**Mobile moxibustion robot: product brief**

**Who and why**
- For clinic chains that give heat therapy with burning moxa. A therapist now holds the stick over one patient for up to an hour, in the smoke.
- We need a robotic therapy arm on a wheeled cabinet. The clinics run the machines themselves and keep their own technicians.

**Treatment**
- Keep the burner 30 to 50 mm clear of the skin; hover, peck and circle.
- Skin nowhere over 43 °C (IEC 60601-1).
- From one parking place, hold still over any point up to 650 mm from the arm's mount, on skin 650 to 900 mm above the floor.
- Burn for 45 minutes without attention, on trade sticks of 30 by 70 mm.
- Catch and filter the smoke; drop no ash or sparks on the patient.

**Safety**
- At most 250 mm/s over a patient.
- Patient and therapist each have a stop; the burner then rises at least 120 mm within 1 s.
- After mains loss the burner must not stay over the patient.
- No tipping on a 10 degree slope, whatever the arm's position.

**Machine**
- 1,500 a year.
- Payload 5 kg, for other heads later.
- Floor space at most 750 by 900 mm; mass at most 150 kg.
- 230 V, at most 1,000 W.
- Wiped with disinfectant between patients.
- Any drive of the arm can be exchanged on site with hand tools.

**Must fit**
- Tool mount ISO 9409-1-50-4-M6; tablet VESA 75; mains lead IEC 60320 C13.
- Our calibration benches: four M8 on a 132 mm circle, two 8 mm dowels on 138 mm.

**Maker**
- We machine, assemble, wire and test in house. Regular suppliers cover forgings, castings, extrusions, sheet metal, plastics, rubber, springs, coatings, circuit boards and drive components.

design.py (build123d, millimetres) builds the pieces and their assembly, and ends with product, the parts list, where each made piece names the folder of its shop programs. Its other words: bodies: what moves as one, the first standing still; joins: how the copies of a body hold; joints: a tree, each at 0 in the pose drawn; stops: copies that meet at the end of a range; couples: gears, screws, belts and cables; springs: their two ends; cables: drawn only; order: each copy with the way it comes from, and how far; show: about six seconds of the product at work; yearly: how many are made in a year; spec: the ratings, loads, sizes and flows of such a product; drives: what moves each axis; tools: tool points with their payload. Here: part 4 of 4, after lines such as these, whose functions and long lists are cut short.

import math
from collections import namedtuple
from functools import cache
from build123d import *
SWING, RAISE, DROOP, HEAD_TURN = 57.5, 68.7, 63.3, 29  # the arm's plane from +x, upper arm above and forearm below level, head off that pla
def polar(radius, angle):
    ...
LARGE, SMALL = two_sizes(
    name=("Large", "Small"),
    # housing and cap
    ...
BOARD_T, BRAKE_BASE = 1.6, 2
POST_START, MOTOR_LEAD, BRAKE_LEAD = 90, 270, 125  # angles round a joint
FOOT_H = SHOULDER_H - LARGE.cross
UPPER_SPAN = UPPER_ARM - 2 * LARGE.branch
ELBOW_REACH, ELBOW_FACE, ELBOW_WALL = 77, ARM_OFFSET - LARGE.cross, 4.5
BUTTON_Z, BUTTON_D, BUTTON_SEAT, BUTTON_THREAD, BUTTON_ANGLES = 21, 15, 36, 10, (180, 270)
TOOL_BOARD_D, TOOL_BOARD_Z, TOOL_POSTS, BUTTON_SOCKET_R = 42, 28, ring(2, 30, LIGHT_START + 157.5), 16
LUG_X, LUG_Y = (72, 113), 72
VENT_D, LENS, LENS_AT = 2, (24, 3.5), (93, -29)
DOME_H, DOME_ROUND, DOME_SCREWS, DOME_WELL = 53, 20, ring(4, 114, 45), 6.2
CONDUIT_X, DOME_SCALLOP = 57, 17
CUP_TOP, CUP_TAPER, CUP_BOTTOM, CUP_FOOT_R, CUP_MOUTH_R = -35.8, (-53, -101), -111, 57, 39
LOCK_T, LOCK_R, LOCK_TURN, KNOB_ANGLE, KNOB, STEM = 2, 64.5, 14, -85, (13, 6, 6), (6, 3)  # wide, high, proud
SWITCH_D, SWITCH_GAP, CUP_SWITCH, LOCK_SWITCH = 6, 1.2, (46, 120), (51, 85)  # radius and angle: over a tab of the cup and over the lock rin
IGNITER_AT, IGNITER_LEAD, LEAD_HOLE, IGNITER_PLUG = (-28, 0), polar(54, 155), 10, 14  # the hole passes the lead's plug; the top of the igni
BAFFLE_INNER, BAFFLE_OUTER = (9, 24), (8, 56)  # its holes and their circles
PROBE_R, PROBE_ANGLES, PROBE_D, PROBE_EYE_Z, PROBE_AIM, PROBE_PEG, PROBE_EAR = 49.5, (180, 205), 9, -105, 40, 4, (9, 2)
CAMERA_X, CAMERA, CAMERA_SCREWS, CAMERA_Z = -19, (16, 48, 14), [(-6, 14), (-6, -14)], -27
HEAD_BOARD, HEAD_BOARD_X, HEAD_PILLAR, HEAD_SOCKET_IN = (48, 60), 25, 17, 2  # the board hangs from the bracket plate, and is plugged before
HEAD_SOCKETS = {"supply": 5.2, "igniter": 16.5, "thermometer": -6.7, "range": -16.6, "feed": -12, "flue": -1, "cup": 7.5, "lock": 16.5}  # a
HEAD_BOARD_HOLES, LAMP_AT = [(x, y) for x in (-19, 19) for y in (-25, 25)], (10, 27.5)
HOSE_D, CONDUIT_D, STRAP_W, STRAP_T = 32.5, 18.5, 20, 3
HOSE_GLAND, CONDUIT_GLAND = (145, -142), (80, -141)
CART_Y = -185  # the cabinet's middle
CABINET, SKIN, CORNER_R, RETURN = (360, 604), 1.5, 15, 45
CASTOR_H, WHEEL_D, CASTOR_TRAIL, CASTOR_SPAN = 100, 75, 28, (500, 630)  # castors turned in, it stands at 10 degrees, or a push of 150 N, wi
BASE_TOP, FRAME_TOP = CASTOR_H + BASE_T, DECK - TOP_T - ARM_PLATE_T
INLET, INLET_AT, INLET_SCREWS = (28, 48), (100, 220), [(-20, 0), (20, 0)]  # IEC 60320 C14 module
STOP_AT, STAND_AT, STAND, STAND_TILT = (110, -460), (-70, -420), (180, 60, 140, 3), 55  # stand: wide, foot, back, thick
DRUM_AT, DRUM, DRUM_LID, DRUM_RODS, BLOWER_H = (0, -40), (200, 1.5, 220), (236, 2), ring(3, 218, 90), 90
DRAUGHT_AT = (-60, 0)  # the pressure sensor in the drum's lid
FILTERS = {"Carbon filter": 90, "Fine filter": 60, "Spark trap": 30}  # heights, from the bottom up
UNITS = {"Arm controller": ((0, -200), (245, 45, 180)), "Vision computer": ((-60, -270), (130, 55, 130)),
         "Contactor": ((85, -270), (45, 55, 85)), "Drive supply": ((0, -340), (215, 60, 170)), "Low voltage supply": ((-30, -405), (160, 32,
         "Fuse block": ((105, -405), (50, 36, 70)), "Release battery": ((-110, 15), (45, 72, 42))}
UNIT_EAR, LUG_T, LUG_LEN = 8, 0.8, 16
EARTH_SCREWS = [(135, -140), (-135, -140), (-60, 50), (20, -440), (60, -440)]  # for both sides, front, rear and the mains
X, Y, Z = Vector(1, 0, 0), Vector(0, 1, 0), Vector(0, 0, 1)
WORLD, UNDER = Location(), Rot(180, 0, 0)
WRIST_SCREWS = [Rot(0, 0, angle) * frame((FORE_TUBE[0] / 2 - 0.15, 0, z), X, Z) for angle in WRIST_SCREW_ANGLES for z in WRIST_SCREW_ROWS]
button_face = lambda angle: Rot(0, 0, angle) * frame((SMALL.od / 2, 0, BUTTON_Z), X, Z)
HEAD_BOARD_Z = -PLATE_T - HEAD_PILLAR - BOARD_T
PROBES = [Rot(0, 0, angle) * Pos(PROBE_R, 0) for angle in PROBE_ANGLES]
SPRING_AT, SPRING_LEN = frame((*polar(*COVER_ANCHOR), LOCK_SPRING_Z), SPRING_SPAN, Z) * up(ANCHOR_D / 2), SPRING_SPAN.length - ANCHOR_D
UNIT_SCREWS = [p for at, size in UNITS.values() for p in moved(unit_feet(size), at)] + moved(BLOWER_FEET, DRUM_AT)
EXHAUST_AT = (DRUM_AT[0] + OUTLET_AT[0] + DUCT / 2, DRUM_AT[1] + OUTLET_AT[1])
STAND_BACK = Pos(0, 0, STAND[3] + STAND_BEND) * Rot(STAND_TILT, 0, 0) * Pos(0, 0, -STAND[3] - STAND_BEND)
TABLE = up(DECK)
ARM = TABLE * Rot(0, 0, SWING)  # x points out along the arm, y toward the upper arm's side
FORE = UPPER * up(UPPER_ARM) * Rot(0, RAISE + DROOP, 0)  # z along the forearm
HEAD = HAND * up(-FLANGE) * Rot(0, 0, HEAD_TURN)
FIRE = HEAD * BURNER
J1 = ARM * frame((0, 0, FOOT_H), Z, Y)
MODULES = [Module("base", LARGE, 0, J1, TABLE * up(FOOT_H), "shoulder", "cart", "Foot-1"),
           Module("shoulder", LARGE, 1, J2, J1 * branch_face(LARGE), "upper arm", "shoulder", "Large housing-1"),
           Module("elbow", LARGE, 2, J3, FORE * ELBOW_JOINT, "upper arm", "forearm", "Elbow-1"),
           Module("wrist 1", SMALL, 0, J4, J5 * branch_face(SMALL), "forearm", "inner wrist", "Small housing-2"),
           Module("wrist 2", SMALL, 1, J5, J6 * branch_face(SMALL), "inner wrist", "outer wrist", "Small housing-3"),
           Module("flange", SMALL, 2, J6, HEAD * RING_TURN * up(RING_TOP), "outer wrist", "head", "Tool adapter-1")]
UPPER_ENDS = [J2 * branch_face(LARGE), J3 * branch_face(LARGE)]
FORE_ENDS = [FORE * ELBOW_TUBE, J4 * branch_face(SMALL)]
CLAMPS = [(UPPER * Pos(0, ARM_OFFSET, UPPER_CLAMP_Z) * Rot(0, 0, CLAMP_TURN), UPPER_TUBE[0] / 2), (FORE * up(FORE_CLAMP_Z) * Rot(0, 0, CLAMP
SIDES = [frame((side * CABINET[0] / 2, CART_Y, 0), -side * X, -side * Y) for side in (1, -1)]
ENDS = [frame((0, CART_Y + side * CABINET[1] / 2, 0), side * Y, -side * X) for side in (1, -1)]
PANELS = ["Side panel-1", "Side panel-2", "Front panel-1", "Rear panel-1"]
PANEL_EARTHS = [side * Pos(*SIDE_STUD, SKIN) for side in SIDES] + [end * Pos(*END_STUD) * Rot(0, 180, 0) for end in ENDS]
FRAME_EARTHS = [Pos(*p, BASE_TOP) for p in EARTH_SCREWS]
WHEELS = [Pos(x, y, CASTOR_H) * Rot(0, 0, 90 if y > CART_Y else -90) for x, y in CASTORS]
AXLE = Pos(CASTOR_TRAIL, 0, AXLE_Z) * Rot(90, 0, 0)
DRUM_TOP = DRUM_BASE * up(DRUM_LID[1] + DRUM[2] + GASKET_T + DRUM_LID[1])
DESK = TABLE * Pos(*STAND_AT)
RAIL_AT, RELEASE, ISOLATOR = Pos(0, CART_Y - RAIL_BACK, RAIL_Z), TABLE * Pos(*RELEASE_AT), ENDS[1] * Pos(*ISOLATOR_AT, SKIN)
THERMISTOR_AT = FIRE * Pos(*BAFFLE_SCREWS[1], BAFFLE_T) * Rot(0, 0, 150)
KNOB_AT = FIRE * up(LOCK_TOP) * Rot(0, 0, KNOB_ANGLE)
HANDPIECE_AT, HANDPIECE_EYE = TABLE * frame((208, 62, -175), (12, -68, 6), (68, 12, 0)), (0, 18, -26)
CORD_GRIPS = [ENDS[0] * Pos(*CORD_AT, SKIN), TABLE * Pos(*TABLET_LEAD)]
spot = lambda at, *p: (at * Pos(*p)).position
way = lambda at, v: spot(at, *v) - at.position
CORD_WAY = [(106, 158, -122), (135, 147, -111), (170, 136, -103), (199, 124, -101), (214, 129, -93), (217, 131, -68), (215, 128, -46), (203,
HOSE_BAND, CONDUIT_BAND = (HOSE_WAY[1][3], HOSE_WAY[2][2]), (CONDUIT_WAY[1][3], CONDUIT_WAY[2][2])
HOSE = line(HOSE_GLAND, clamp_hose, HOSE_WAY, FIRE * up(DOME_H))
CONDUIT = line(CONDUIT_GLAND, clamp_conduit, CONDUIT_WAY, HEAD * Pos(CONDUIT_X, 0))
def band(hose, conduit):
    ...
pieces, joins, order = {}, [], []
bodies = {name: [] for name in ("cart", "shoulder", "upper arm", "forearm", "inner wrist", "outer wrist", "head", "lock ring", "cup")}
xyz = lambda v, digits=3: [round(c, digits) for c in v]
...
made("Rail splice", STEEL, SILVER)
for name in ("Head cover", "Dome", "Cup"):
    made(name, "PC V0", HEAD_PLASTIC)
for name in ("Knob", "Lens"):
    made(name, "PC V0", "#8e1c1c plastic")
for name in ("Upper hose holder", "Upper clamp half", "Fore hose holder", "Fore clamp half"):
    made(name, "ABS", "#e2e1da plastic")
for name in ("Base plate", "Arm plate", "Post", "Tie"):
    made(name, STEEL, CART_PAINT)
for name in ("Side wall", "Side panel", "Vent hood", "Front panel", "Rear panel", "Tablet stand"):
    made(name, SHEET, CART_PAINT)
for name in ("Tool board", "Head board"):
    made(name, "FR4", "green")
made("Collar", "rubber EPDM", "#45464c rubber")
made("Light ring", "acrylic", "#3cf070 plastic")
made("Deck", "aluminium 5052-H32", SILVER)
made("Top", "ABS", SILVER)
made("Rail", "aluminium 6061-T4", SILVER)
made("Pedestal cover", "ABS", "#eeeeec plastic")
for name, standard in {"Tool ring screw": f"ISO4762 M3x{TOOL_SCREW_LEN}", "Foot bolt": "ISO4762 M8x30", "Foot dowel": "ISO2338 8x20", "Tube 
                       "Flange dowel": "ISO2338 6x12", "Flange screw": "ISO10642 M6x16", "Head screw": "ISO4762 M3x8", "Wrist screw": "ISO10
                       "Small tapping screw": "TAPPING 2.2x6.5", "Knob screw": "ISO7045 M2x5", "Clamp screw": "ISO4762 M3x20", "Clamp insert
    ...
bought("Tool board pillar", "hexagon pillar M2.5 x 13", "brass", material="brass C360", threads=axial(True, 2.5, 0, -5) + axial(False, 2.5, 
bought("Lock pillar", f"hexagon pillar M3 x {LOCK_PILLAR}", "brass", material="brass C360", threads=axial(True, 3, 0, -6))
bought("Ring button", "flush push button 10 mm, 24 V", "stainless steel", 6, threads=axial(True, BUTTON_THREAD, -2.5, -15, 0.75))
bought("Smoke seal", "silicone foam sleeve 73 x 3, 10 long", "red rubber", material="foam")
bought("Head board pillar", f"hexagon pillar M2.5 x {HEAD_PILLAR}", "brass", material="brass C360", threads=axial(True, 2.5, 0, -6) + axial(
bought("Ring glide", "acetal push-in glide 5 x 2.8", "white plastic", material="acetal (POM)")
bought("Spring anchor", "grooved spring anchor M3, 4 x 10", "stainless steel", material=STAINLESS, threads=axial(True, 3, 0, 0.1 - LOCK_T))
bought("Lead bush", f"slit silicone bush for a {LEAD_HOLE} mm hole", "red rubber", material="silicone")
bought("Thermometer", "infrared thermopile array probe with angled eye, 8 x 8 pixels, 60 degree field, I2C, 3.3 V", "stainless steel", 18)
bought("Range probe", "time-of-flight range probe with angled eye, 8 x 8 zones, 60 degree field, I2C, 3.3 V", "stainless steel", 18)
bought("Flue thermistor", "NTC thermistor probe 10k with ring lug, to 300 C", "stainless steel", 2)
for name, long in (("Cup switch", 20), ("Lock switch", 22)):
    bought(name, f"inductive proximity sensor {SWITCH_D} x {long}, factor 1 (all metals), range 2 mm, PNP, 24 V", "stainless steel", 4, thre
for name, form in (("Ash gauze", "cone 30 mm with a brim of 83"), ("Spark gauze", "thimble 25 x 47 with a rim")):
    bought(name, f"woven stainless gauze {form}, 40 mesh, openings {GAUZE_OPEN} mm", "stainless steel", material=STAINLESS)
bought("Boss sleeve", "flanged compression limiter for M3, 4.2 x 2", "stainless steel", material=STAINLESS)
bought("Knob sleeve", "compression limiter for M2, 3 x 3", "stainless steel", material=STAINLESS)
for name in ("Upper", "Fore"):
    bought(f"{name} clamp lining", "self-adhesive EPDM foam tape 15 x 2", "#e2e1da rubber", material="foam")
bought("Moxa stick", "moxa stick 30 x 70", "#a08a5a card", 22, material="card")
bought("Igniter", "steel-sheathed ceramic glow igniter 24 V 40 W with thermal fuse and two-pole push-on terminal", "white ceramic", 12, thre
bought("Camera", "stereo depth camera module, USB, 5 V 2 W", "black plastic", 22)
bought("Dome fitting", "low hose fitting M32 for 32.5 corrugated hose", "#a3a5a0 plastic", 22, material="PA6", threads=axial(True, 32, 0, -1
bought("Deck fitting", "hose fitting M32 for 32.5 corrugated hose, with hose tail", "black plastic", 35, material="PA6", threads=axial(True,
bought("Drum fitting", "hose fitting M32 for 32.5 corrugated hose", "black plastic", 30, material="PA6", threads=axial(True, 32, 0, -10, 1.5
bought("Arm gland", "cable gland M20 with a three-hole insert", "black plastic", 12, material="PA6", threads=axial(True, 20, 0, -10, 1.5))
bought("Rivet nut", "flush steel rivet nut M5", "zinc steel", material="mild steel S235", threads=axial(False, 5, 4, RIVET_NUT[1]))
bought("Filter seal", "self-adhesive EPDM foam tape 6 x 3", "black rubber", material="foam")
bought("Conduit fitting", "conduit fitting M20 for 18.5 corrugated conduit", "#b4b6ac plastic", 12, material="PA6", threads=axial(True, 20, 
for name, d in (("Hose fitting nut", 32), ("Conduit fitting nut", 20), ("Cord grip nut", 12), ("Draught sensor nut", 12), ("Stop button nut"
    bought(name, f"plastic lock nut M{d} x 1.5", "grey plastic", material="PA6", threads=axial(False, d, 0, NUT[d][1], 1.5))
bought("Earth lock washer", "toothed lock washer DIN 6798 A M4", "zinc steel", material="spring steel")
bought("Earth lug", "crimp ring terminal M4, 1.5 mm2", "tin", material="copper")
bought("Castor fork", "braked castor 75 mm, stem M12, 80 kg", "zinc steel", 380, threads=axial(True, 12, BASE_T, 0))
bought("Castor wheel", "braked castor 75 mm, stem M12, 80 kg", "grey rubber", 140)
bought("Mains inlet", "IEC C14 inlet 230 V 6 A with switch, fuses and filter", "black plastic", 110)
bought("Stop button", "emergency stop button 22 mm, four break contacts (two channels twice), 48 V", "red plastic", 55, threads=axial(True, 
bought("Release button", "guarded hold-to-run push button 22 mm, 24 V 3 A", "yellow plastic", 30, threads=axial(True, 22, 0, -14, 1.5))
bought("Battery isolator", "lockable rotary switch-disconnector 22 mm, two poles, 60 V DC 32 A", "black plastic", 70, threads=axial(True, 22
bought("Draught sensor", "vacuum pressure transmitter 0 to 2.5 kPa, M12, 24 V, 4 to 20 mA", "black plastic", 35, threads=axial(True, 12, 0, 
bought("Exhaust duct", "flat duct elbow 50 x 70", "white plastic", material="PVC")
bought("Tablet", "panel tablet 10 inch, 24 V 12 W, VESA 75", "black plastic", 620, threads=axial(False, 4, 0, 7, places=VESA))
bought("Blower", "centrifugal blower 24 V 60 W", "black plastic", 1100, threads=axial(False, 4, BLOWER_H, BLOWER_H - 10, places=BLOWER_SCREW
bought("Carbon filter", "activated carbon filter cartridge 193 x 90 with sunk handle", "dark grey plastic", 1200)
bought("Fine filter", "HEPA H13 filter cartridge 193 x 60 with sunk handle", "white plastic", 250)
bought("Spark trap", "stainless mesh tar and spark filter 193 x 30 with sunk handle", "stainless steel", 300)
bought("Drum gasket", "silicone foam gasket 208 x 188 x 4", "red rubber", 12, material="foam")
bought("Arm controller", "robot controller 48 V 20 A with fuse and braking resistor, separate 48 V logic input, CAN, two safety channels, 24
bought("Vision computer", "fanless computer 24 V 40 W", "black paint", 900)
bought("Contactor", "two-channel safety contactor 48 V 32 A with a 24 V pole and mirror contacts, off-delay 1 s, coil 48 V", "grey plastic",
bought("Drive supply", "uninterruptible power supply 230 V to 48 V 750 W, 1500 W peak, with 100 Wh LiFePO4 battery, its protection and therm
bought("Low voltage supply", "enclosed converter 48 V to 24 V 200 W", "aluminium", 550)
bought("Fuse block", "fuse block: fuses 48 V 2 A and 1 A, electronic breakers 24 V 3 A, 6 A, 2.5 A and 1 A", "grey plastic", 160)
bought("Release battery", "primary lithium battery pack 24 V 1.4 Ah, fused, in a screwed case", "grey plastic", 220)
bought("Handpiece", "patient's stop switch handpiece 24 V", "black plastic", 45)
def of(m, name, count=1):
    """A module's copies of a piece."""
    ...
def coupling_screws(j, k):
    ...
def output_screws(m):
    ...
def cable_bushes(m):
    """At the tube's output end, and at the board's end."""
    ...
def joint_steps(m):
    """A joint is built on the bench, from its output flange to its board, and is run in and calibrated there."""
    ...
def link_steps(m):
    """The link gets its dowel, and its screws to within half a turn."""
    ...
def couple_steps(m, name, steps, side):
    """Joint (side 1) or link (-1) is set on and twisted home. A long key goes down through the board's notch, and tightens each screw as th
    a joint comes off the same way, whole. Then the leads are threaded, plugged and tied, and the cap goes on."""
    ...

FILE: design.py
# each axis: the body it stands on, the one it moves, its direction, its range, and its angle as drawn
# The ranges are the bare arm's. The controller narrows them to keep cart, hoses and head clear: the flange, for one, to -125 and 145 from here
# Stretched level, the shoulder holds about 80 N m with the head and 116 with 5 kg: over its rating, under its peak and its brake's 120.
# So the controller dwells within 750 of the base's axis with the head (500 with 5 kg), where the brake has a margin of 1.7, and keeps the tool under 250 mm/s over a patient.
AXES = [("cart", "shoulder", Z, (-175, 175), SWING - 90), ("shoulder", "upper arm", way(ARM, Y), (-265, 85), -RAISE),
        ("upper arm", "forearm", way(ARM, Y), (-160, 160), RAISE + DROOP), ("forearm", "inner wrist", way(ARM, Y), (-265, 85), -90 - DROOP),
        ("inner wrist", "outer wrist", way(ARM, X), (-175, 175), -90), ("outer wrist", "head", -Z, (-175, 175), -HEAD_TURN)]
RATIO = 100
joints, couples, drives = [], [], []
for m, (on, moves, axis, limits, drawn) in zip(MODULES, AXES):
    rotor, one = f"{m.name} rotor", lambda name: of(m, name)[0]
    counts = {"hub screw": m.j.hub_count, "outer ring": 2, "inner ring": 2, "board pillar": 3, "board screw": 3, "cap screw": 4, "gear screw": m.j.gear_count}
    some = lambda *names: [c for name in names for c in of(m, name, counts.get(name, 1))]
    bodies[m.body] += some("housing", "bearing ring", "circular spline", "motor bell", "front flange", "shaft seal", "outer ring", "stator", "brake", "board pillar",
                           "driver board", "board screw", "gear screw", "bearing shim", "wave washer", "lead tie", "cap ring", "cap disc", "cap seal", "cap screw")
    bodies[m.driven] += some("output flange", "cable tube", "coupling seal", "grease seal", "dowel", "bearing hub", "flexspline", "hub screw", "output encoder") + cable_bushes(m) + output_screws(m)
    bodies[rotor] = some("rotor shaft", "tube bush", "rotor", "wave generator", "inner ring", "brake disc", "motor encoder")
    joins += [[one(a), one(b), how] for a, b, how in (("cable tube", "output flange", "press"), ("output encoder", "cable tube", "glue"), ("stator", "motor bell", "glue"), ("rotor", "rotor shaft", "glue"),
                                                      ("wave generator", "rotor shaft", "glue"), ("motor encoder", "rotor shaft", "glue"), ("front flange", "motor bell", "press"),
                                                      ("shaft seal", "front flange", "press"), ("cable bush", "output flange", "press"), ("cap disc", "cap ring", "glue"),
                                                      ("coupling seal", "output flange", "press"), ("grease seal", "cable tube", "press"), ("tube bush", "rotor shaft", "press"),
                                                      ("lead tie", "driver board", "tie"))]
    joins += [[c, one("rotor shaft"), "press"] for c in some("inner ring")] + [[one("dowel"), m.link, "press"], [cable_bushes(m)[1], one("cable tube"), "press"]]
    joins.append([some("outer ring")[0], one("front flange"), "press"])  # the rear one slides in its seat, by SHAFT_LIFT at most
    centre = {"type": "hinge", "at": xyz(m.housing.position), "axis": xyz(axis, 6)}
    joints += [{"name": m.name, "on": on, "moves": moves, "range": [round(end - drawn, 1) for end in limits], **centre}, {"name": rotor, "on": m.body, "moves": rotor, **centre}]
    couples.append({"follows": rotor, "drive": m.name, "ratio": RATIO if m.body == moves else -RATIO, "between": [one("wave generator"), one("flexspline")], "unit": True})
    drives.append({"joint": m.name, "by": [one("stator"), one("rotor")], "speed": 180, "brake": True, **({"rated": 70, "peak": 150} if m.j is LARGE else {"rated": 10, "peak": 28})})

bodies["upper arm"] += [*copies("Upper arm flange", 1, 2), "Upper arm tube-1", *copies("Collar", 1, 2), *copies("Tube pin", 1, 2), *copies("Large dowel", 4, 5), *coupling_screws(LARGE, 3), *coupling_screws(LARGE, 4),
                        "Upper clamp lining-1", "Upper hose holder-1", "Upper clamp half-1", *copies("Clamp screw", 1, 2), *copies("Clamp insert", 1, 2)]
bodies["forearm"] += ["Elbow-1", "Forearm flange-1", "Wrist flange-1", *copies("Wrist screw", 1, 4), "Forearm tube-1", *copies("Tube pin", 3, 4), *copies("Small dowel", 4, 5), *coupling_screws(SMALL, 2), *coupling_screws(SMALL, 3),
                      "Fore clamp lining-1", "Fore hose holder-1", "Fore clamp half-1", *copies("Clamp screw", 3, 4), *copies("Clamp insert", 3, 4)]
bodies["head"] += [*(f"{name}-1" for name in ("Tool adapter", "Tool flange", "Light ring", "Tool board", "Bracket plate", "Centring ring", "Flange dowel", "Head cover", "Dome", "Baffle", "Chimney", "Spark gauze",
                                               "Flue thermistor", "Smoke seal", "Igniter", "Igniter guard", "Igniter nut", "Lead bush", "Thermometer", "Range probe", "Cup switch", "Lock switch", "Lock spring",
                                               "Camera", "Head board", "Dome fitting")),
                   *(c for name, count in (("Tool board pillar", 2), ("Tool board screw", 2), ("Ring button", 2), ("Flange screw", 4), ("Head screw", 13), ("Boss sleeve", 8), ("Lens", 2), ("Head hood", 2), ("Lock pillar", 3), ("Ring glide", 3),
                                           ("Head board pillar", 4), ("Head board screw", 4)) for c in copies(name, 1, count)), *copies("Small tapping screw", 4, 5), "Hose fitting nut-3", "Conduit fitting-2"]
bodies["handpiece"] = ["Handpiece-1"]
bodies["lock ring"] = ["Lock ring-1", "Knob-1", "Spring anchor-1", *copies("Knob screw", 1, 2), *copies("Knob sleeve", 1, 2)]
bodies["cup"] = ["Cup-1", "Basket flange-1", "Liner-1", "Ash screen-1", "Ash gauze-1", "Burn tube-1", "Grate-1", "Moxa stick-1", "Spike-1", *copies("Small tapping screw", 1, 3)]
# The lock ring carries the cup, and its spring shuts it. One hand holds the knob open while the other takes the cup out or pushes it home.
# With the knob open, the smoke seal keeps the cup for its first 2 mm; from there on it is in the hand
joints += [{"name": "cup lock", "type": "hinge", "on": "head", "moves": "lock ring", "at": xyz(FIRE.position), "axis": [0, 0, 1], "range": [0, LOCK_TURN]},
           {"name": "cup", "type": "slide", "on": "head", "moves": "cup", "at": xyz(FIRE.position), "axis": [0, 0, -1], "range": [0, 90], "after": {"cup lock": LOCK_TURN}, "comes_out": True, "holds_by": ["Smoke seal-1", "Basket flange-1"]},
           {"name": "handpiece", "type": "ball", "on": "cart", "moves": "handpiece", "at": xyz(spot(HANDPIECE_AT, *HANDPIECE_EYE)), "axis": [0, 0, 1], "slack": True}]
for k, at in enumerate(WHEELS, 1):
    bodies[f"wheel {k}"] = [f"Castor wheel-{k}"]
    joints.append({"name": f"wheel {k}", "type": "hinge", "on": "cart", "moves": f"wheel {k}", "at": xyz((at * AXLE).position), "axis": [1, 0, 0], "holds_by": [f"Castor wheel-{k}", f"Castor fork-{k}"]})

for k, (upper, fore) in enumerate((("Large housing-2", "Elbow-1"), ("Large housing-3", "Small housing-1")), 1):
    joins += [[f"Upper arm flange-{k}", "Upper arm tube-1", "glue"], [f"Tube pin-{k}", f"Upper arm flange-{k}", "press"], [f"Large dowel-{k + 3}", upper, "press"], [f"Collar-{k}", "Upper arm tube-1", "press"],
              [f"Small dowel-{k + 3}", fore, "press"],
              [f"Foot dowel-{k}", "Arm plate-1", "press"], [f"Lens-{k}", "Head cover-1", "glue"], [f"Head hood-{k}", "Head cover-1", "glue"],
              [f"Clamp insert-{k}", "Upper clamp half-1", "press"], [f"Clamp insert-{k + 2}", "Fore clamp half-1", "press"]]  # the inserts are melted in
joins += [["Forearm flange-1", "Forearm tube-1", "glue"], ["Tube pin-3", "Forearm flange-1", "press"], ["Tube pin-4", "Wrist flange-1", "press"], ["Exhaust duct-1", "Blower-1", "glue"],
          ["Moxa stick-1", "Grate-1", "rests"], ["Centring ring-1", "Bracket plate-1", "press"], ["Flange dowel-1", "Bracket plate-1", "press"], ["Smoke seal-1", "Chimney-1", "glue"],
          ["Top-1", "Arm plate-1", "glue"], ["Ash box-1", "Arm plate-1", "rests"], ["Drum gasket-1", "Drum lid-1", "glue"], ["Lead bush-1", "Bracket plate-1", "press"],
          ["Spark gauze-1", "Dome fitting-1", "rests"], ["Light ring-1", "Tool flange-1", "glue"],  # the light ring is bedded in clear silicone
          ["Moxa stick-1", "Spike-1", "press"],  # the spike pierces the stick, which is sold without a hole
          ["Upper clamp lining-1", "Upper arm tube-1", "glue"], ["Fore clamp lining-1", "Forearm tube-1", "glue"],
          ["Carbon filter-1", "Drum floor-1", "rests"], ["Fine filter-1", "Carbon filter-1", "rests"], ["Spark trap-1", "Fine filter-1", "rests"]]
joins += [pair for k in (1, 2, 3) for pair in ([f"Ring glide-{k}", f"Lock pillar-{k}", "press"], [f"Pedestal insert-{k}", "Pedestal cover-1", "press"])]
joins += [[f"Filter seal-{k}", f"{name}-1", "glue"] for k, name in enumerate(FILTERS, 1)] + [[f"Earth stud-{k}", panel, "press"] for k, panel in enumerate(PANELS, 1)]
nut_hosts = [host for ties, (first, last) in (((1, 2), (1, 3)), ((3, 4), (4, 2))) for tie in ties for host in (f"Post-{first}", f"Tie-{tie}", f"Post-{last}")]
joins += [[f"Rivet nut-{k}", host, "crimp"] for k, host in enumerate(nut_hosts, 1)]
joins += [[f"Vent hood-{k}", f"Side panel-{(k + 2) // 3}", "weld"] for k in range(1, 7)]  # before the panels are coated
# The arm's inner screws and the castors' stems go in with medium threadlocker. None comes near plastic: the screws of caps, tool ring, head and clamps go in dry, with a nylon patch.
# TIG welds in the stainless pieces, spot welds all round the ash gauze, MIG welds in the frame
joins += [[a, b, "weld"] for a, b in (("Chimney-1", "Baffle-1"), ("Igniter guard-1", "Baffle-1"), ("Burn tube-1", "Ash screen-1"), ("Grate-1", "Burn tube-1"), ("Ash gauze-1", "Ash screen-1"),
                                      ("Liner-1", "Basket flange-1"), ("Liner-1", "Ash screen-1"), ("Drum shell-1", "Drum floor-1"))]
joins += [[f"Post-{k}", other, "weld"] for k in (1, 2, 3, 4) for other in ("Base plate-1", "Arm plate-1", f"Side wall-{2 - k % 2}", *copies("Tie", 3 - 2 * (k % 2), 4 - 2 * (k % 2)))]

# ---------------------------------------------------------------- order of assembly
def by_window(lift, back=0, inward=0):
    """A way out through the open side of the cabinet."""
    return {"path": [move for move in ([inward, 0, 0], [0, 0, lift], [0, back, 0], [450, 0, 0]) if any(move)]}


def earthed(k):
    """A panel with its earth stud and lug."""
    at = PANEL_EARTHS[k]
    return [put(PANELS[k]), put(f"Earth stud-{k + 1}", at, -Z, 12), *(put(f"Earth {name}-{k + 1}", at, Z, 12) for name in ("lock washer", "lug", "nut"))]


chassis = [put("Base plate-1"), put(copies("Post", 1, 4), WORLD, Z, 20), put(copies("Tie", 1, 2), WORLD, X, 40), put(copies("Tie", 3, 4), WORLD, -X, 40), put("Arm plate-1", WORLD, Z, 20),
           put("Side wall-1", WORLD, X, 100), put("Side wall-2", WORLD, -X, 100), put(copies("Rivet nut", 1, 6), WORLD, X, 15), put(copies("Rivet nut", 7, 12), WORLD, -X, 15),
           *(put([f"Castor fork-{k}", f"Castor wheel-{k}"], WORLD, -Z, 15) for k in (1, 2, 3, 4))]
order += aside("chassis", chassis)
order += [*aside("front", [*earthed(2), put("Cord grip-1", WORLD, Y, 12), put("Cord grip nut-1", WORLD, -Y, 12)], WORLD, Y, 50), put(copies("End panel screw", 1, 6), WORLD, Y, 14),
          *aside("rear", [*earthed(3), put("Battery isolator-1", WORLD, -Y, 40), put("Stop button nut-3", WORLD, Y, 40)], WORLD, -Y, 50), put(copies("End panel screw", 7, 12), WORLD, -Y, 14)]
order += [put("Mains inlet-1", ENDS[1], Z, 60), put(copies("Inlet screw", 1, 2), ENDS[1], Z, 14),
          *aside("rail", [put("Rail-1"), put("Rail splice-1", WORLD, X, 10), put(copies("Splice screw", 1, 4), WORLD, X, 15)], WORLD, Z, 110), put(copies("Rail spacer", 1, 4), WORLD, -Z, 40)]
for k, (side, end) in enumerate(((1, 1), (1, -1), (-1, -1), (-1, 1)), 1):
    order += [put(f"Rail {name}-{k}", **by_window(-150, -60 * end, -75 * side)) for name in ("washer", "screw")]
drum = [put("Drum floor-1"), put("Drum shell-1", WORLD, Z, 10), put(copies("Drum rod", 1, 3), WORLD, Z, 240), put(copies("Drum nut", 1, 3), WORLD, -Z, 10), put(copies("Drum nut", 4, 6), WORLD, Z, 240)]
for k, (_, y) in enumerate(EARTH_SCREWS, 1):
    order += [put(name, **by_window(220, (CART_Y - y) / 2)) for name in (f"Earth lock washer-{k + 4}", f"Earth lug-{k + 4}", f"Earth screw-{k}")]
order += [put(f"{name}-1", **by_window(180)) for name in UNITS]
order += [*aside("blower", [put("Blower-1"), put("Exhaust duct-1", WORLD, X, 10)], **by_window(90)), put(copies("Unit screw", 1, len(UNIT_SCREWS)), **by_window(220)),
          *aside("drum", drum, **by_window(120, -40)), put(copies("Short screw", 5, 8), **by_window(250)),
          *(step for k, name in enumerate(FILTERS) for step in aside(name.lower(), [put(f"{name}-1"), put(f"Filter seal-{k + 1}", in_place="wound")], **by_window(240 - sum(list(FILTERS.values())[:k]), -40))),
          *aside("drum lid", [put("Drum lid-1"), put("Drum gasket-1", WORLD, -Z, 10), put(["Drum fitting-1", "Draught sensor-1"], WORLD, Z, 15),
                              put(["Hose fitting nut-2", "Draught sensor nut-1"], WORLD, -Z, 12)], **by_window(25, -40)),
          put(copies("Drum nut", 7, 9), **by_window(70, -40)), put([*copies("Foot dowel", 1, 2), "Arm gland-1"], WORLD, Z, 20),
          *aside("deck", [put("Deck-1"), put(["Deck fitting-1", "Conduit fitting-1"], WORLD, Z, 40), put(["Hose fitting nut-1", "Conduit fitting nut-1"], WORLD, -Z, 40)], WORLD, Z, 45),
          *aside("top", [put("Top-1"), put(["Stop button-1", "Release button-1", "Cord grip-2"], WORLD, Z, 50), put([*copies("Stop button nut", 1, 2), "Cord grip nut-2"], WORLD, -Z, 50)], WORLD, Z, 80), put("Ash box-1", WORLD, Z, 10),
          put("Tablet stand-1", WORLD, Z, 10), put(copies("Stand screw", 1, 2), WORLD, Z, 20), put("Tablet-1", STAND_BACK, Z, 10), put(copies("Short screw", 1, 4), STAND_BACK, -Z, 12),
          put("Foot-1", WORLD, Z, 15), put(copies("Foot bolt", 1, 4), WORLD, Z, 70), *aside("pedestal", [put("Pedestal cover-1"), put(copies("Pedestal insert", 1, 3), WORLD, -Z, 8)], WORLD, Z, 80),
          put(copies("Pedestal screw", 1, 3), **by_window(-200, -60))]

base, shoulder, elbow, wrist_1, wrist_2, flange = MODULES
for m in (base, shoulder):
    order += [*link_steps(m), *couple_steps(m, f"{m.name} joint", joint_steps(m), 1)]


def flange_steps(j, flange, k, at):
    """A tube flange goes onto a coupling."""
    return [put(f"{j.name} dowel-{k + 3}", at, Z, 12), put(flange, at, Z, 12), put(coupling_screws(j, k + (2 if j is LARGE else 1)), at, Z, 35)]


low, high = UPPER_ENDS
finished = lambda m: aside(f"{m.name} joint", joint_steps(m))
upper_arm = [*finished(elbow), *flange_steps(LARGE, "Upper arm flange-2", 2, high), put("Tube pin-2", high, X, 12), put("Upper arm tube-1", high, Z, 30), put("Collar-2", high, Z, UPPER_SPAN), put("Collar-1", high, Z, 30)]
order += [*flange_steps(LARGE, "Upper arm flange-1", 1, low), put("Tube pin-1", low, X, 12), *aside("upper arm", upper_arm, low, Z, 35)]
near, far = FORE_ENDS
forearm = [put("Elbow-1"), *flange_steps(SMALL, "Forearm flange-1", 1, near), put("Forearm tube-1", near, Z, 30), put("Tube pin-3", near, -X, 12),
           *aside("wrist housing", [*finished(wrist_1), *flange_steps(SMALL, "Wrist flange-1", 2, far), put("Tube pin-4", far, -X, 12)], near, Z, 30),
           *(put(f"Wrist screw-{k}", far * at, Z, 12) for k, at in enumerate(WRIST_SCREWS, 1))]
tool_ring = [put("Tool flange-1"), *(put(f"Ring button-{k}", HEAD * button_face(angle), Z, 20) for k, angle in enumerate(BUTTON_ANGLES, 1)), put(copies("Tool board pillar", 1, 2), HEAD, Z, 30),
             put("Tool board-1", HEAD, Z, 15), put(copies("Tool board screw", 1, 2), HEAD, Z, 15), put("Light ring-1", HEAD, Z, 10), put("Tool adapter-1", HEAD, Z, 10)]
for m, link in ((elbow, forearm), (wrist_1, finished(wrist_2)), (wrist_2, finished(flange)), (flange, tool_ring)):
    order += couple_steps(m, f"{m.name} link", link + link_steps(m), -1)

igniter_way = [xyz(way(HEAD, move)) for move in (X * (-IGNITER_AT[0] - BAFFLE_INNER[1] / 2), -Z * 20, X * 12, -Z * 85)]
burner = [put("Baffle-1"), put("Igniter guard-1", HEAD, -Z, 10), put("Chimney-1", HEAD, -Z, 90), put("Igniter-1", path=igniter_way), put("Igniter nut-1", HEAD, Z, 16)]

bracket = [put("Bracket plate-1"), put(["Centring ring-1", "Flange dowel-1", "Conduit fitting-2"], HEAD, Z, 15), *aside("burner", burner, HEAD, Z, 95), put("Flue thermistor-1", HEAD, Z, 12), put(copies("Head screw", 9, 11), HEAD, Z, 12),
           *aside("dome", [put("Dome-1"), put("Dome fitting-1", HEAD, Z, 15), put("Hose fitting nut-3", HEAD, -Z, 55)], HEAD, Z, 40),
           put(copies("Boss sleeve", 5, 8), HEAD, Z, 60), put(copies("Head screw", 5, 8), HEAD, Z, 60), put("Spark gauze-1", HEAD, Z, 70),
           put("Smoke seal-1", HEAD, -Z, 70), put([*copies("Lock pillar", 1, 3), *copies("Head board pillar", 1, 4), "Cup switch-1", "Lock switch-1"], HEAD, -Z, 10), put(copies("Ring glide", 1, 3), HEAD, -Z, 10),
           put(["Lead bush-1", "Thermometer-1", "Range probe-1"], HEAD, -Z, 12), put(copies("Head screw", 12, 13), HEAD, -Z, 12)]
basket = [put("Ash screen-1"), put("Ash gauze-1", HEAD, -Z, 20), *aside("holder", [put("Burn tube-1"), put("Grate-1", HEAD, -Z, 22)], HEAD, Z, 20), put("Liner-1", HEAD, Z, 100), put("Basket flange-1", HEAD, Z, 30)]
cup = [*aside("basket", basket), put("Cup-1", HEAD, -Z, 80), put(copies("Small tapping screw", 1, 3), HEAD, Z, 80), *aside("stick", [put("Moxa stick-1"), put("Spike-1", HEAD, Z, 15)], HEAD, Z, 90)]
cover = [put("Head cover-1"), put("Lens-1", HEAD, Y, 8), put("Lens-2", HEAD, -Y, 8), put("Head hood-1", HEAD, Y, 8), put("Head hood-2", HEAD, -Y, 8), put("Camera-1", HEAD, Z, 30), put(copies("Small tapping screw", 4, 5), HEAD, Z, 25), *aside("cup", cup, HEAD, -Z, 35),
         put("Lock ring-1", HEAD, Z, 35, turn={"at": xyz(FIRE.position), "axis": [0, 0, 1], "angle": LOCK_TURN}), put("Knob-1", KNOB_AT, X, 22),
         put(copies("Knob sleeve", 1, 2), HEAD, Z, 25), put([*copies("Knob screw", 1, 2), "Spring anchor-1"], HEAD, Z, 25), put("Lock spring-1", HEAD, Z, 25)]
order += [*aside("bracket", bracket, HEAD, -Z, 10), put(copies("Flange screw", 1, 4), HEAD, -Z, 20), put("Head board-1", HEAD, -Z, 10), put(copies("Head board screw", 1, 4), HEAD, -Z, 10),
          *aside("head cover", cover, HEAD, -Z, 110), put(copies("Boss sleeve", 1, 4), HEAD, -Z, 35), put(copies("Head screw", 1, 4), HEAD, -Z, 35)]
for k, (name, (at, r)) in enumerate(zip(("Upper", "Fore"), CLAMPS)):
    half = [put(f"{name} clamp half-1"), put(copies("Clamp insert", 2 * k + 1, 2 * k + 2), at, X, 8)]
    order += [put(f"{name} clamp lining-1", in_place="wound"), put(f"{name} hose holder-1", at, -X, 50), *aside(f"{name.lower()} clamp", half, at, X, 50), put(copies("Clamp screw", 2 * k + 1, 2 * k + 2), at, -X, 25)]
for k, side in enumerate(SIDES):
    order += [*aside(f"side {k + 1}", [*earthed(k)[:1], put(copies("Vent hood", 3 * k + 1, 3 * k + 3), side, -Z, 10), *earthed(k)[1:]], side, -Z, 60), put(copies("Panel screw", 6 * k + 1, 6 * k + 6), side, -Z, 14)]
order.append(put("Handpiece-1", WORLD, X, 40))


# ---------------------------------------------------------------- cables
# 230 V 6 A: mains inlet (switch, fuses, filter) to the drive supply, by three cores. Earth goes to its own screw on the frame, and from the frame to each panel.
# 48 V 16 A (31 A peak): drive supply, contactor, arm controller with its fuse, then a power pair from driver board to driver board (J1 to J6, tool board).
#   A CAN pair runs beside it. Each board feeds its motor (three cores) and brake (two), and carries its two encoder chips.
#   Large joints: the pair has XT60 plugs (30 A). A motor draws 8 A at the rated torque, 13 A at 116 N m and 17 A at peak, through an MR30 plug (15 A, 30 A peak).
#   Wrist: 4 A (9.5 A peak) behind a 10 A fuse in the elbow's lead, through latched Pico-Lock plugs with two contacts a pole (11 A); their crimps are pushed into the shell
#   once the lead is threaded. A motor draws 2.9 A at peak, through an XH plug (3 A). In every joint both ends of the tube are bushed, and a tie on the board takes the twist.
# 48 V, unswitched: drive supply to fuse block, and on by a 2 A fuse to the controller's logic and by a 1 A fuse to the contactor's coil. Neither needs the 24 V.
# 24 V 8 A: from the 48 V by the low voltage supply to the fuse block, whose electronic breakers each cut their own branch only: 3 A vision computer and tablet;
#   6 A blower and draught sensor (by the controller); 2.5 A igniter (by the contactor's 24 V pole and the conduit); 1 A head board and its sensors, unswitched.
#   If a branch or the whole rail fails, the controller misses the head board's messages or the draught, and parks the head over the ash box.
# Stop button: two channels to the contactor and two, at once, to the controller's safety inputs; the contactor's mirror contacts report back to it.
#   The controller puts out the igniter and lifts the head 150 in 0.8 s. After 1 s the contactor cuts drives and igniter, and the brakes close. Blower and head sensors run on.
# Switching off, or mains loss: the drive supply signals mains-fail to the controller, which ends the session and parks the head over the ash box. On the battery it runs
#   blower and sensors (85 W, 70 minutes) until the flue is cold or battery-low comes, then shuts the supply down. No session starts on a low battery.
#   The battery isolator lies in the battery's own lead: with it and the inlet's switch off, the cabinet is dead for service, but for the release button's 24 V.
# Release button: while it is held, its own battery lifts the base's brake alone, by a lead and a diode of its own, with or without other power. That axis is upright,
#   so the head swings off the patient at its height. The other brakes lift only with their motors carrying the arm, as when a ring button is held to guide the head by hand.
#   The controller measures this battery through the button's second lead, and starts no session on a weak one.
# Handpiece: to the controller, which lifts the head away. Camera: USB to the vision computer. Ring buttons and lights: on the tool board.
# Draught sensor: to the controller. The vacuum over the filters rises if spark gauze or hose chokes, and falls if filters or blower fail; either ends the session.
# Head board: CAN through the conduit to the controller. It reads thermometer, range probe and flue thermistor, which ends the session if the flue runs hot.
#   The skin's hottest pixel is held at 42 C by the gap, and the nearest zone is never under 30. Every five minutes the arm shakes the ash down over the ash box.
#   Cup switch and lock switch lie in series behind a 0.1 A fuse, and feed the igniter's gate driver: unless the cup is home and locked, nothing lights and the arm doesn't start.
cables = []


def cable(d, finish, stations):
    """Stations are (body, frame, point, direction or None)."""
    cables.append({"d": d, "finish": finish, "through": [[body, xyz(spot(at, *p), 2), *([xyz(way(at, v).normalized())] if v else [])] for body, at, p, v in stations]})


PLUG_IN = (4, 4)  # how far a power lead and a bus lead reach into their sockets
WRIST_FUSE = (7, 120, 30)  # its holder in the power pair: across, where along the forearm, long
backward = lambda stations: [(body, at, p, v and -v) for body, at, p, v in stations[::-1]]
plug_height = lambda j: j.board_z + BOARD_T + j.socket_h
lane = lambda j, k: (1 - 2 * k) * (j.wire[k] / 2 + 0.2)  # the two pairs lie side by side


def centre_run(m, k):
    """Up the cable tube, where the wires twist, and under the tie to the socket."""
    j, y, bend, top = m.j, lane(m.j, k), 3.1 * m.j.wire[0], plug_height(m.j)
    crest, tied = max(top, j.board_z + BOARD_T + j.wire[0] / 2 + 1), j.socket_y[k] / 2 + y / 2 if j is SMALL else y
    return [(m.driven, m.housing, (0, y, 2), Z), (m.body, m.housing, (0, y, crest - bend), Z), (m.body, m.housing, (j.tie[0], tied, (top + crest) / 2), None),
            (m.body, m.housing, (j.sockets[0] - PLUG_IN[k], j.socket_y[k], top), -X)]


def edge_run(m, k):
    """From the socket at the board's notch, down beside the motor and out through the branch."""
    j, y, out, bend, top, r = m.j, m.j.socket_y[k], lane(m.j, k), 3.1 * m.j.wire[0], plug_height(m.j), (m.j.bell_od + m.j.bore) / 4
    return [(m.body, m.housing, *station) for station in (((j.sockets[1 + k] - PLUG_IN[k], y, top), X), ((r, y, top - bend), -Z), ((r, out, j.cross + bend), -Z), ((r + bend, out, j.cross), X))]


def terminal(name, x):
    """Down onto a unit's terminal strip."""
    (cx, cy), size = UNITS[name]
    return [("cart", WORLD, (cx + x, cy, BASE_TOP + size[2] + 8), -Z)]


def over(start, end, rise=60):
    """A loop from one terminal up and over to another."""
    a, b = spot(start[0][1], *start[0][2]), spot(end[0][1], *end[0][2])
    return backward(start) + [("cart", WORLD, ((a.X + b.X) / 2, (a.Y + b.Y) / 2, BASE_TOP + max(size[2] for _, size in UNITS.values()) + rise), None)] + end


for k, finish in enumerate(("red rubber", "white rubber")):
    x = 16 * k - 8
    riser = [("cart", WORLD, (x, UNITS["Arm controller"][0][1], 420), Z), ("cart", TABLE, (x / 2, -90, -230), None), *(("cart", J1, (0, lane(LARGE, k), z - FOOT_H), Z) for z in (-60, 25))]
    cable(LARGE.wire[k], finish, backward(terminal("Arm controller", x)) + riser + centre_run(base, k))
    cable(LARGE.wire[k], finish, edge_run(base, k) + centre_run(shoulder, k)[1:])
    cable(LARGE.wire[k], finish, edge_run(shoulder, k) + backward(edge_run(elbow, k)))
    cable(SMALL.wire[k], finish, backward(centre_run(elbow, k)) + [("forearm", FORE, (lane(SMALL, k), 0, z), Z) for z in (ELBOW_FACE, WRIST_FUSE[1] + WRIST_FUSE[2])] + backward(edge_run(wrist_1, k)))
    for inner, outer in ((wrist_1, wrist_2), (wrist_2, flange)):
        cable(SMALL.wire[k], finish, backward(centre_run(inner, k))[:-1] + backward(edge_run(outer, k)))
    cable(SMALL.wire[k], finish, backward(centre_run(flange, k)) + [("head", HEAD, (0, 2.5 - 5 * k, TOOL_BOARD_Z + BOARD_T + 6), -Z)])
cable(WRIST_FUSE[0], "black plastic", [("forearm", FORE, (lane(SMALL, 0), 0, WRIST_FUSE[1] + z), Z) for z in (0, WRIST_FUSE[2])])


def over_rim(j, d, y, k):
    """Up through a notch in the board's rim, and inward into a socket on its top."""
    r, top = j.board[0] / 2 - 2, j.board_z + BOARD_T + 2.8
    return [((r, y, top - 3.1 * d), Z), ((r - 3.1 * d, y, top), -X), ((j.mouths[k] - PLUG_IN[k], y, top), -X)]


for m in MODULES:
    j, (d, apart) = m.j, m.j.phase
    motor, brake = (m.housing * Rot(0, 0, angle) for angle in (MOTOR_LEAD, BRAKE_LEAD))
    for y in (-apart, 0, apart):
        cable(d, "black rubber", [(m.body, motor, *p) for p in [((j.lead[0], y, z), Z) for z in (j.stack[1] + j.winding, j.rear[1])] + over_rim(j, d, y, 0)])
    cable(1, "blue rubber", [(m.body, brake, *p) for p in [((j.brake[0] / 2, 0, j.rear[1] + 3), X)] + over_rim(j, 1, 0, 1)])


def corrugated(curve, d, pitch, finish, stretches):
    """A hose that each body carries for a stretch (body, from, to in mm)."""
    rib, core = 1.3 * pitch, []
    for body, start, end in stretches:
        first, last = start + 4 * (start > 0), end - 25 * (end < curve.length)
        steps = round((last - first) / 25)
        marks = [(first + (last - first) * k / steps) / curve.length for k in range(steps + 1)]
        core += [(body, WORLD, curve @ t, curve % t) for t in marks]
        cable(rib, finish, spiral(curve, start, end, (d - rib) / 2, pitch, body))
    cable(d - rib / 2, finish, core)
    return core


def strap(body, at, turns=14):
    """A smooth silicone strap, buttoned onto itself, that ties both lines together."""
    span = (HOSE_D + CONDUIT_D) / 2
    lap = [(span, CONDUIT_D, angle) for angle in range(-75, 76, 30)] + [(0, HOSE_D, angle) for angle in range(75, 286, 30)]
    rise = (STRAP_W - STRAP_T) / (turns * len(lap))
    cable(STRAP_T, "#e8e8ec rubber", [(body, at, Vector(x, 0, (k - turns * len(lap) / 2) * rise) + Vector(polar((d + STRAP_T) / 2, angle)), Vector(polar(1, angle + 90)))
                                      for k, (x, d, angle) in enumerate(lap * turns)])


def spiral(curve, start, end, radius, pitch, body, per_turn=4):
    stations, out = [], (curve % (start / curve.length)).cross(X + Y).normalized()
    for k in range(int((end - start) / pitch * per_turn) + 1):
        t = (start + k * pitch / per_turn) / curve.length
        along = curve % t
        out = (out - along * out.dot(along)).normalized()
        stations.append((body, WORLD, curve @ t + out * radius, along.cross(out) * (2 * math.pi * radius) + along * pitch))
        out = out.rotate(Axis((0, 0, 0), along), 360 / per_turn)
    return stations


corrugated(HOSE, HOSE_D, 5, "#b3aaa4 plastic", [("cart", 0, 275), ("upper arm", 305, 887), ("forearm", 887, 1500), ("head", 1530, HOSE.length)])
conduit = corrugated(CONDUIT, CONDUIT_D, 4.2, "#b9bab8 plastic", [("cart", 0, 265), ("upper arm", 295, 852), ("forearm", 852, 1385), ("head", 1415, CONDUIT.length)])
for body, hose_at, conduit_at in zip(("upper arm", "forearm"), HOSE_BAND, CONDUIT_BAND):
    strap(body, band(hose_at, conduit_at))
cable(HOSE_D, "#b3aaa4 plastic", [("cart", TABLE, (*HOSE_GLAND, -13), -Z), ("cart", TABLE, (HOSE_GLAND[0] - 40, HOSE_GLAND[1] + 15, -130), None), ("cart", DRUM_TOP, (0, 0, 60), -Z), ("cart", DRUM_TOP, (0, 0, 5), -Z)])

board_edge = HEAD_BOARD_X + HEAD_BOARD[0] / 2 - HEAD_SOCKET_IN - PLUG_IN[1]
on_top = lambda name, y=0: ((board_edge, HEAD_SOCKETS[name] + y, HEAD_BOARD_Z + BOARD_T + 2.6), -X)
beneath = lambda name: ((board_edge, HEAD_SOCKETS[name], HEAD_BOARD_Z - 2.2), -X)
to_board = lambda y: [((CONDUIT_X, y, -10), -Z), on_top("supply", y - 2.5)]
to_feed = [((CONDUIT_X, -1.7, -8), -Z), ((CONDUIT_X - 0.5, -7, -19.5), None), beneath("feed")]
# the camera stays in the cover, so its lead has a loop to spare
to_camera = [((CONDUIT_X, -4.5, -8), -Z), ((CONDUIT_X - 8, -8, -15), -X), ((20, -8, -15), -X), ((8, 4, -15), Y), ((20, 16, -13), X), ((32, 2, -12), -Y), ((16, -16, -12), -X), ((CAMERA_X + CAMERA[0] / 2, -8, -21), -X)]
for side, d, source, in_head in ((-1.7, 3, terminal("Contactor", 6), to_feed), (1.3, 2.4, terminal("Fuse block", 18), to_board(1.3)), (3.8, 2, terminal("Arm controller", 70), to_board(3.8)),
                                 (-4.5, 2, terminal("Vision computer", 50), to_camera)):  # the igniter's feed, the sensors' supply, the head's bus, and the camera's USB
    shift = way(HEAD, Y) * side
    cable(d, "black rubber", [*backward(source), ("cart", TABLE, Vector(*CONDUIT_GLAND, -60) + shift, Z), *((body, at, p + shift, v) for body, at, p, v in conduit), *(("head", HEAD, *p) for p in in_head)])
in_frame = lambda at, *stations: [("head", at, *station) for station in stations]
down_bush = lambda y: in_frame(FIRE, *(((IGNITER_LEAD[0], IGNITER_LEAD[1] + y, z), -Z) for z in (6, -10)))
cable(2, "white rubber", in_frame(FIRE, ((*IGNITER_AT, IGNITER_PLUG), Z), ((-38, 12, 24), None)) + down_bush(0.7) + in_frame(HEAD, on_top("igniter")))
cable(1.2, "brown rubber", in_frame(THERMISTOR_AT, ((-6, 0, 3.3), Z), ((2, 0, 12), X)) + down_bush(-1.1) + in_frame(HEAD, ((62, 6, -27), None), beneath("flue")))
for at, name in zip(PROBES, ("thermometer", "range")):
    cable(1.5, "grey rubber", in_frame(FIRE * at, ((PROBE_D / 2, 0, -18), X)) + in_frame(HEAD, ((CONDUIT_X + 2, HEAD_SOCKETS[name], -21), -X), on_top(name)))
for place, name, via in ((CUP_SWITCH, "cup", [(82, 35, -17), (62, 16, -27)]), (LOCK_SWITCH, "lock", [(102, 48, -14), (78, 38, -15), (60, 23, -27)])):
    x, y = polar(*place)
    cable(1.5, "grey rubber", in_frame(FIRE, ((x - SWITCH_D / 2, y, -14), -X)) + in_frame(HEAD, *((p, None) for p in via), beneath(name)))
for side in (1, -1):  # flexible light guides from the board's two lamps to the red lenses
    (x, y), z = LAMP_AT, HEAD_BOARD_Z + BOARD_T + 0.9
    guide = (((HEAD_BOARD_X + x, y + 1, z), side * Y), ((46, 37, z), X), ((68, 37, z), X), ((83, 49, z), None), ((LENS_AT[0], LUG_Y - 2.7, LENS_AT[1]), side * Y))
    cable(1.5, "clear", [("head", HEAD, (px, side * py, pz), v) for (px, py, pz), v in guide])
inlet = lambda x: [("cart", ENDS[1], (INLET_AT[0] + x, INLET_AT[1], SKIN - 50), Z)]

for d, finish, start, end in ((6, "black rubber", inlet(-8), terminal("Drive supply", 90)), (5, "red rubber", terminal("Drive supply", -80), terminal("Low voltage supply", -60)),
                              (7, "red rubber", terminal("Drive supply", -40), terminal("Contactor", -12)), (7, "red rubber", terminal("Contactor", 0), terminal("Arm controller", 40)),
                              (4, "red rubber", terminal("Drive supply", 20), terminal("Fuse block", -18)), (5, "blue rubber", terminal("Low voltage supply", 0), terminal("Fuse block", -12)),
                              (3, "red rubber", terminal("Fuse block", -7), terminal("Arm controller", 25)), (3, "red rubber", terminal("Fuse block", -2), terminal("Contactor", -17)),
                              (4, "blue rubber", terminal("Fuse block", 3), terminal("Vision computer", -50)), (4, "blue rubber", terminal("Fuse block", 8), terminal("Arm controller", -100)),
                              (4, "blue rubber", terminal("Fuse block", 13), terminal("Contactor", -6)), (5, "grey rubber", terminal("Vision computer", 0), terminal("Arm controller", -20)),
                              (4, "grey rubber", terminal("Drive supply", 55), terminal("Arm controller", 55)), (3, "yellow rubber", terminal("Contactor", 17), terminal("Arm controller", 85))):
    cable(d, finish, over(start, end))
from_panels = [[("cart", at, (0, -LUG_LEN, 3), -Y), ("cart", at, (0, -LUG_LEN - 18, 40), None)] for at in PANEL_EARTHS]
for start, at in zip(from_panels + [backward(inlet(8))], FRAME_EARTHS):
    cable(3, "#7fb800 rubber", start + [("cart", at, (0, -LUG_LEN - 12, 25), -Z), ("cart", at, (0, -LUG_LEN, 3), Y)])
cable(4, "blue rubber", backward(terminal("Arm controller", -110)) + [("cart", WORLD, (-110, -168, 310), -Z), ("cart", WORLD, (-100, -165, 190), -Z), ("cart", Pos(*DRUM_AT), (*polar(80, 235), BASE_TOP + 50), Vector(polar(1, 55)))])
cable(4, "black rubber", [("cart", DESK * STAND_BACK, (0, 148, STAND[3]), -Z), ("cart", CORD_GRIPS[1], (0, 0, 30), -Z), ("cart", CORD_GRIPS[1], (0, 0, -60), -Z), *terminal("Vision computer", -25)])
for x, end in ((-4, terminal("Contactor", 12)), (4, terminal("Arm controller", 95))):
    cable(5, "yellow rubber", [("cart", TABLE, (STOP_AT[0] + x, STOP_AT[1], -45), -Z), *end])
cable(7, "red rubber", [("cart", ISOLATOR, (0, 0, -35), -Z), *terminal("Drive supply", -95)])
cable(3, "grey rubber", [("cart", DRUM_TOP, (*DRAUGHT_AT, 30), Z), ("cart", DRUM_TOP, (DRAUGHT_AT[0] - 10, -110, 80), -Y), *terminal("Arm controller", -80)])
cable(4, "yellow rubber", [("cart", RELEASE, (0, 0, -35), -Z), *terminal("Arm controller", -60)])
cable(4, "yellow rubber", [("cart", RELEASE, (5, 0, -35), -Z), ("cart", WORLD, (-128, 15, 430), -Z), *terminal("Release battery", -15)])
# the base's brake has its own lead from there, beside the bus pair and under the same tie
release_run = [(body, at, (x, y - off, z), v) for (body, at, (x, y, z), v), off in zip(centre_run(base, 1), (2.4, 2.4, 2.4, 5.5))]
cable(2, "yellow rubber", backward(terminal("Release battery", -5)) + [("cart", WORLD, (-115, 15, 450), Z), ("cart", TABLE, (-50, 5, -200), None),
      *(("cart", J1, (0, lane(LARGE, 1) - 2.4, z - FOOT_H), Z) for z in (-60, 25))] + release_run)
CORD = Edge.make_spline([spot(TABLE, *p) for p in CORD_WAY])
cable(3, "black rubber", backward(terminal("Arm controller", 105)) + [("cart", WORLD, (110, -190, 560), None), ("cart", CORD_GRIPS[0], (0, 0, -40), Z), ("cart", CORD_GRIPS[0], (0, 0, 26), Z)]
      + spiral(CORD, 0, CORD.length, 5, 3.6, "cart") + [("cart", TABLE, (199, 88, -128), -Z), ("handpiece", HANDPIECE_AT, HANDPIECE_EYE, -Y)])
for angle in BUTTON_ANGLES:
    at = HEAD * Rot(0, 0, angle)
    cable(1.2, "blue rubber", [("head", at, (SMALL.od / 2 - 15, 0, BUTTON_Z - 1), -X), ("head", at, (BUTTON_SOCKET_R, 0, TOOL_BOARD_Z - 3), Z)])

# A session: the head goes over the back, pecks twice, circles the point, and goes back. The cup stays 30 or more over the skin.
treatment = [({"base": 12, "shoulder": 5, "elbow": -13, "wrist 1": 8, "flange": 12}, 1.2), ({"shoulder": 8, "wrist 1": 5}, 0.5), ({"shoulder": 3, "wrist 1": 10}, 0.5),
             ({"shoulder": 8, "wrist 1": 5}, 0.5), ({"base": 16, "shoulder": 4, "elbow": -8, "wrist 1": 4, "wrist 2": 8}, 0.6), ({"base": 12, "shoulder": -1, "elbow": -5, "wrist 1": 13, "wrist 2": 0}, 0.6),
             ({"base": 8, "shoulder": 3, "elbow": -8, "wrist 1": 5, "wrist 2": -8}, 0.6), ({"base": 0, "shoulder": 0, "elbow": 0, "wrist 1": 0, "wrist 2": 0, "flange": 0}, 1)]

product = {
    "name": "Moxibustion therapy robot",
    "yearly": 1500,
    "pieces": pieces, "bodies": bodies, "joins": joins, "joints": joints, "couples": couples, "drives": drives, "cables": cables, "order": order,
    "stops": [{"joint": "cup lock", "at": angle, "between": ["Knob-1", "Head cover-1"]} for angle in (0, LOCK_TURN)],
    "springs": [{"copy": "Lock spring-1", "from": ["head", xyz(spot(FIRE * SPRING_AT, 0, 0, 0))], "to": ["lock ring", xyz(spot(FIRE * SPRING_AT, 0, 0, SPRING_LEN))]}],
    "tools": [{"on": "Tool flange-1", "at": xyz(HEAD.position), "payload_kg": 5}],
    "show": [{"move": {"cup lock": LOCK_TURN}, "seconds": 0.3}, {"move": {"cup lock": 0}, "seconds": 0.3}, {"light": True, "seconds": 0.2}, *({"move": move, "seconds": seconds} for move, seconds in treatment)],
    "spec": {"grams": 126000, "volts": 230, "watts": 1000, "mates": [["Tool flange-1", "PCD 50"], ["Tablet stand-1", "VESA 75"], ["Foot-1", "PCD 132"]],
             "hot": {"Igniter-1": 900, "Moxa stick-1": 600},
             "flows": [{"of": "air", "in": xyz(spot(FIRE, 0, 0, CUP_BOTTOM + 1)), "out": xyz(spot(FIRE, 0, 0, DOME_H + 2)), "bore": 0.3},
                       {"of": "air", "in": xyz(spot(DRUM_TOP, 0, 0, 2)), "out": [*EXHAUST_AT, CASTOR_H + 2], "bore": 3}]},
}
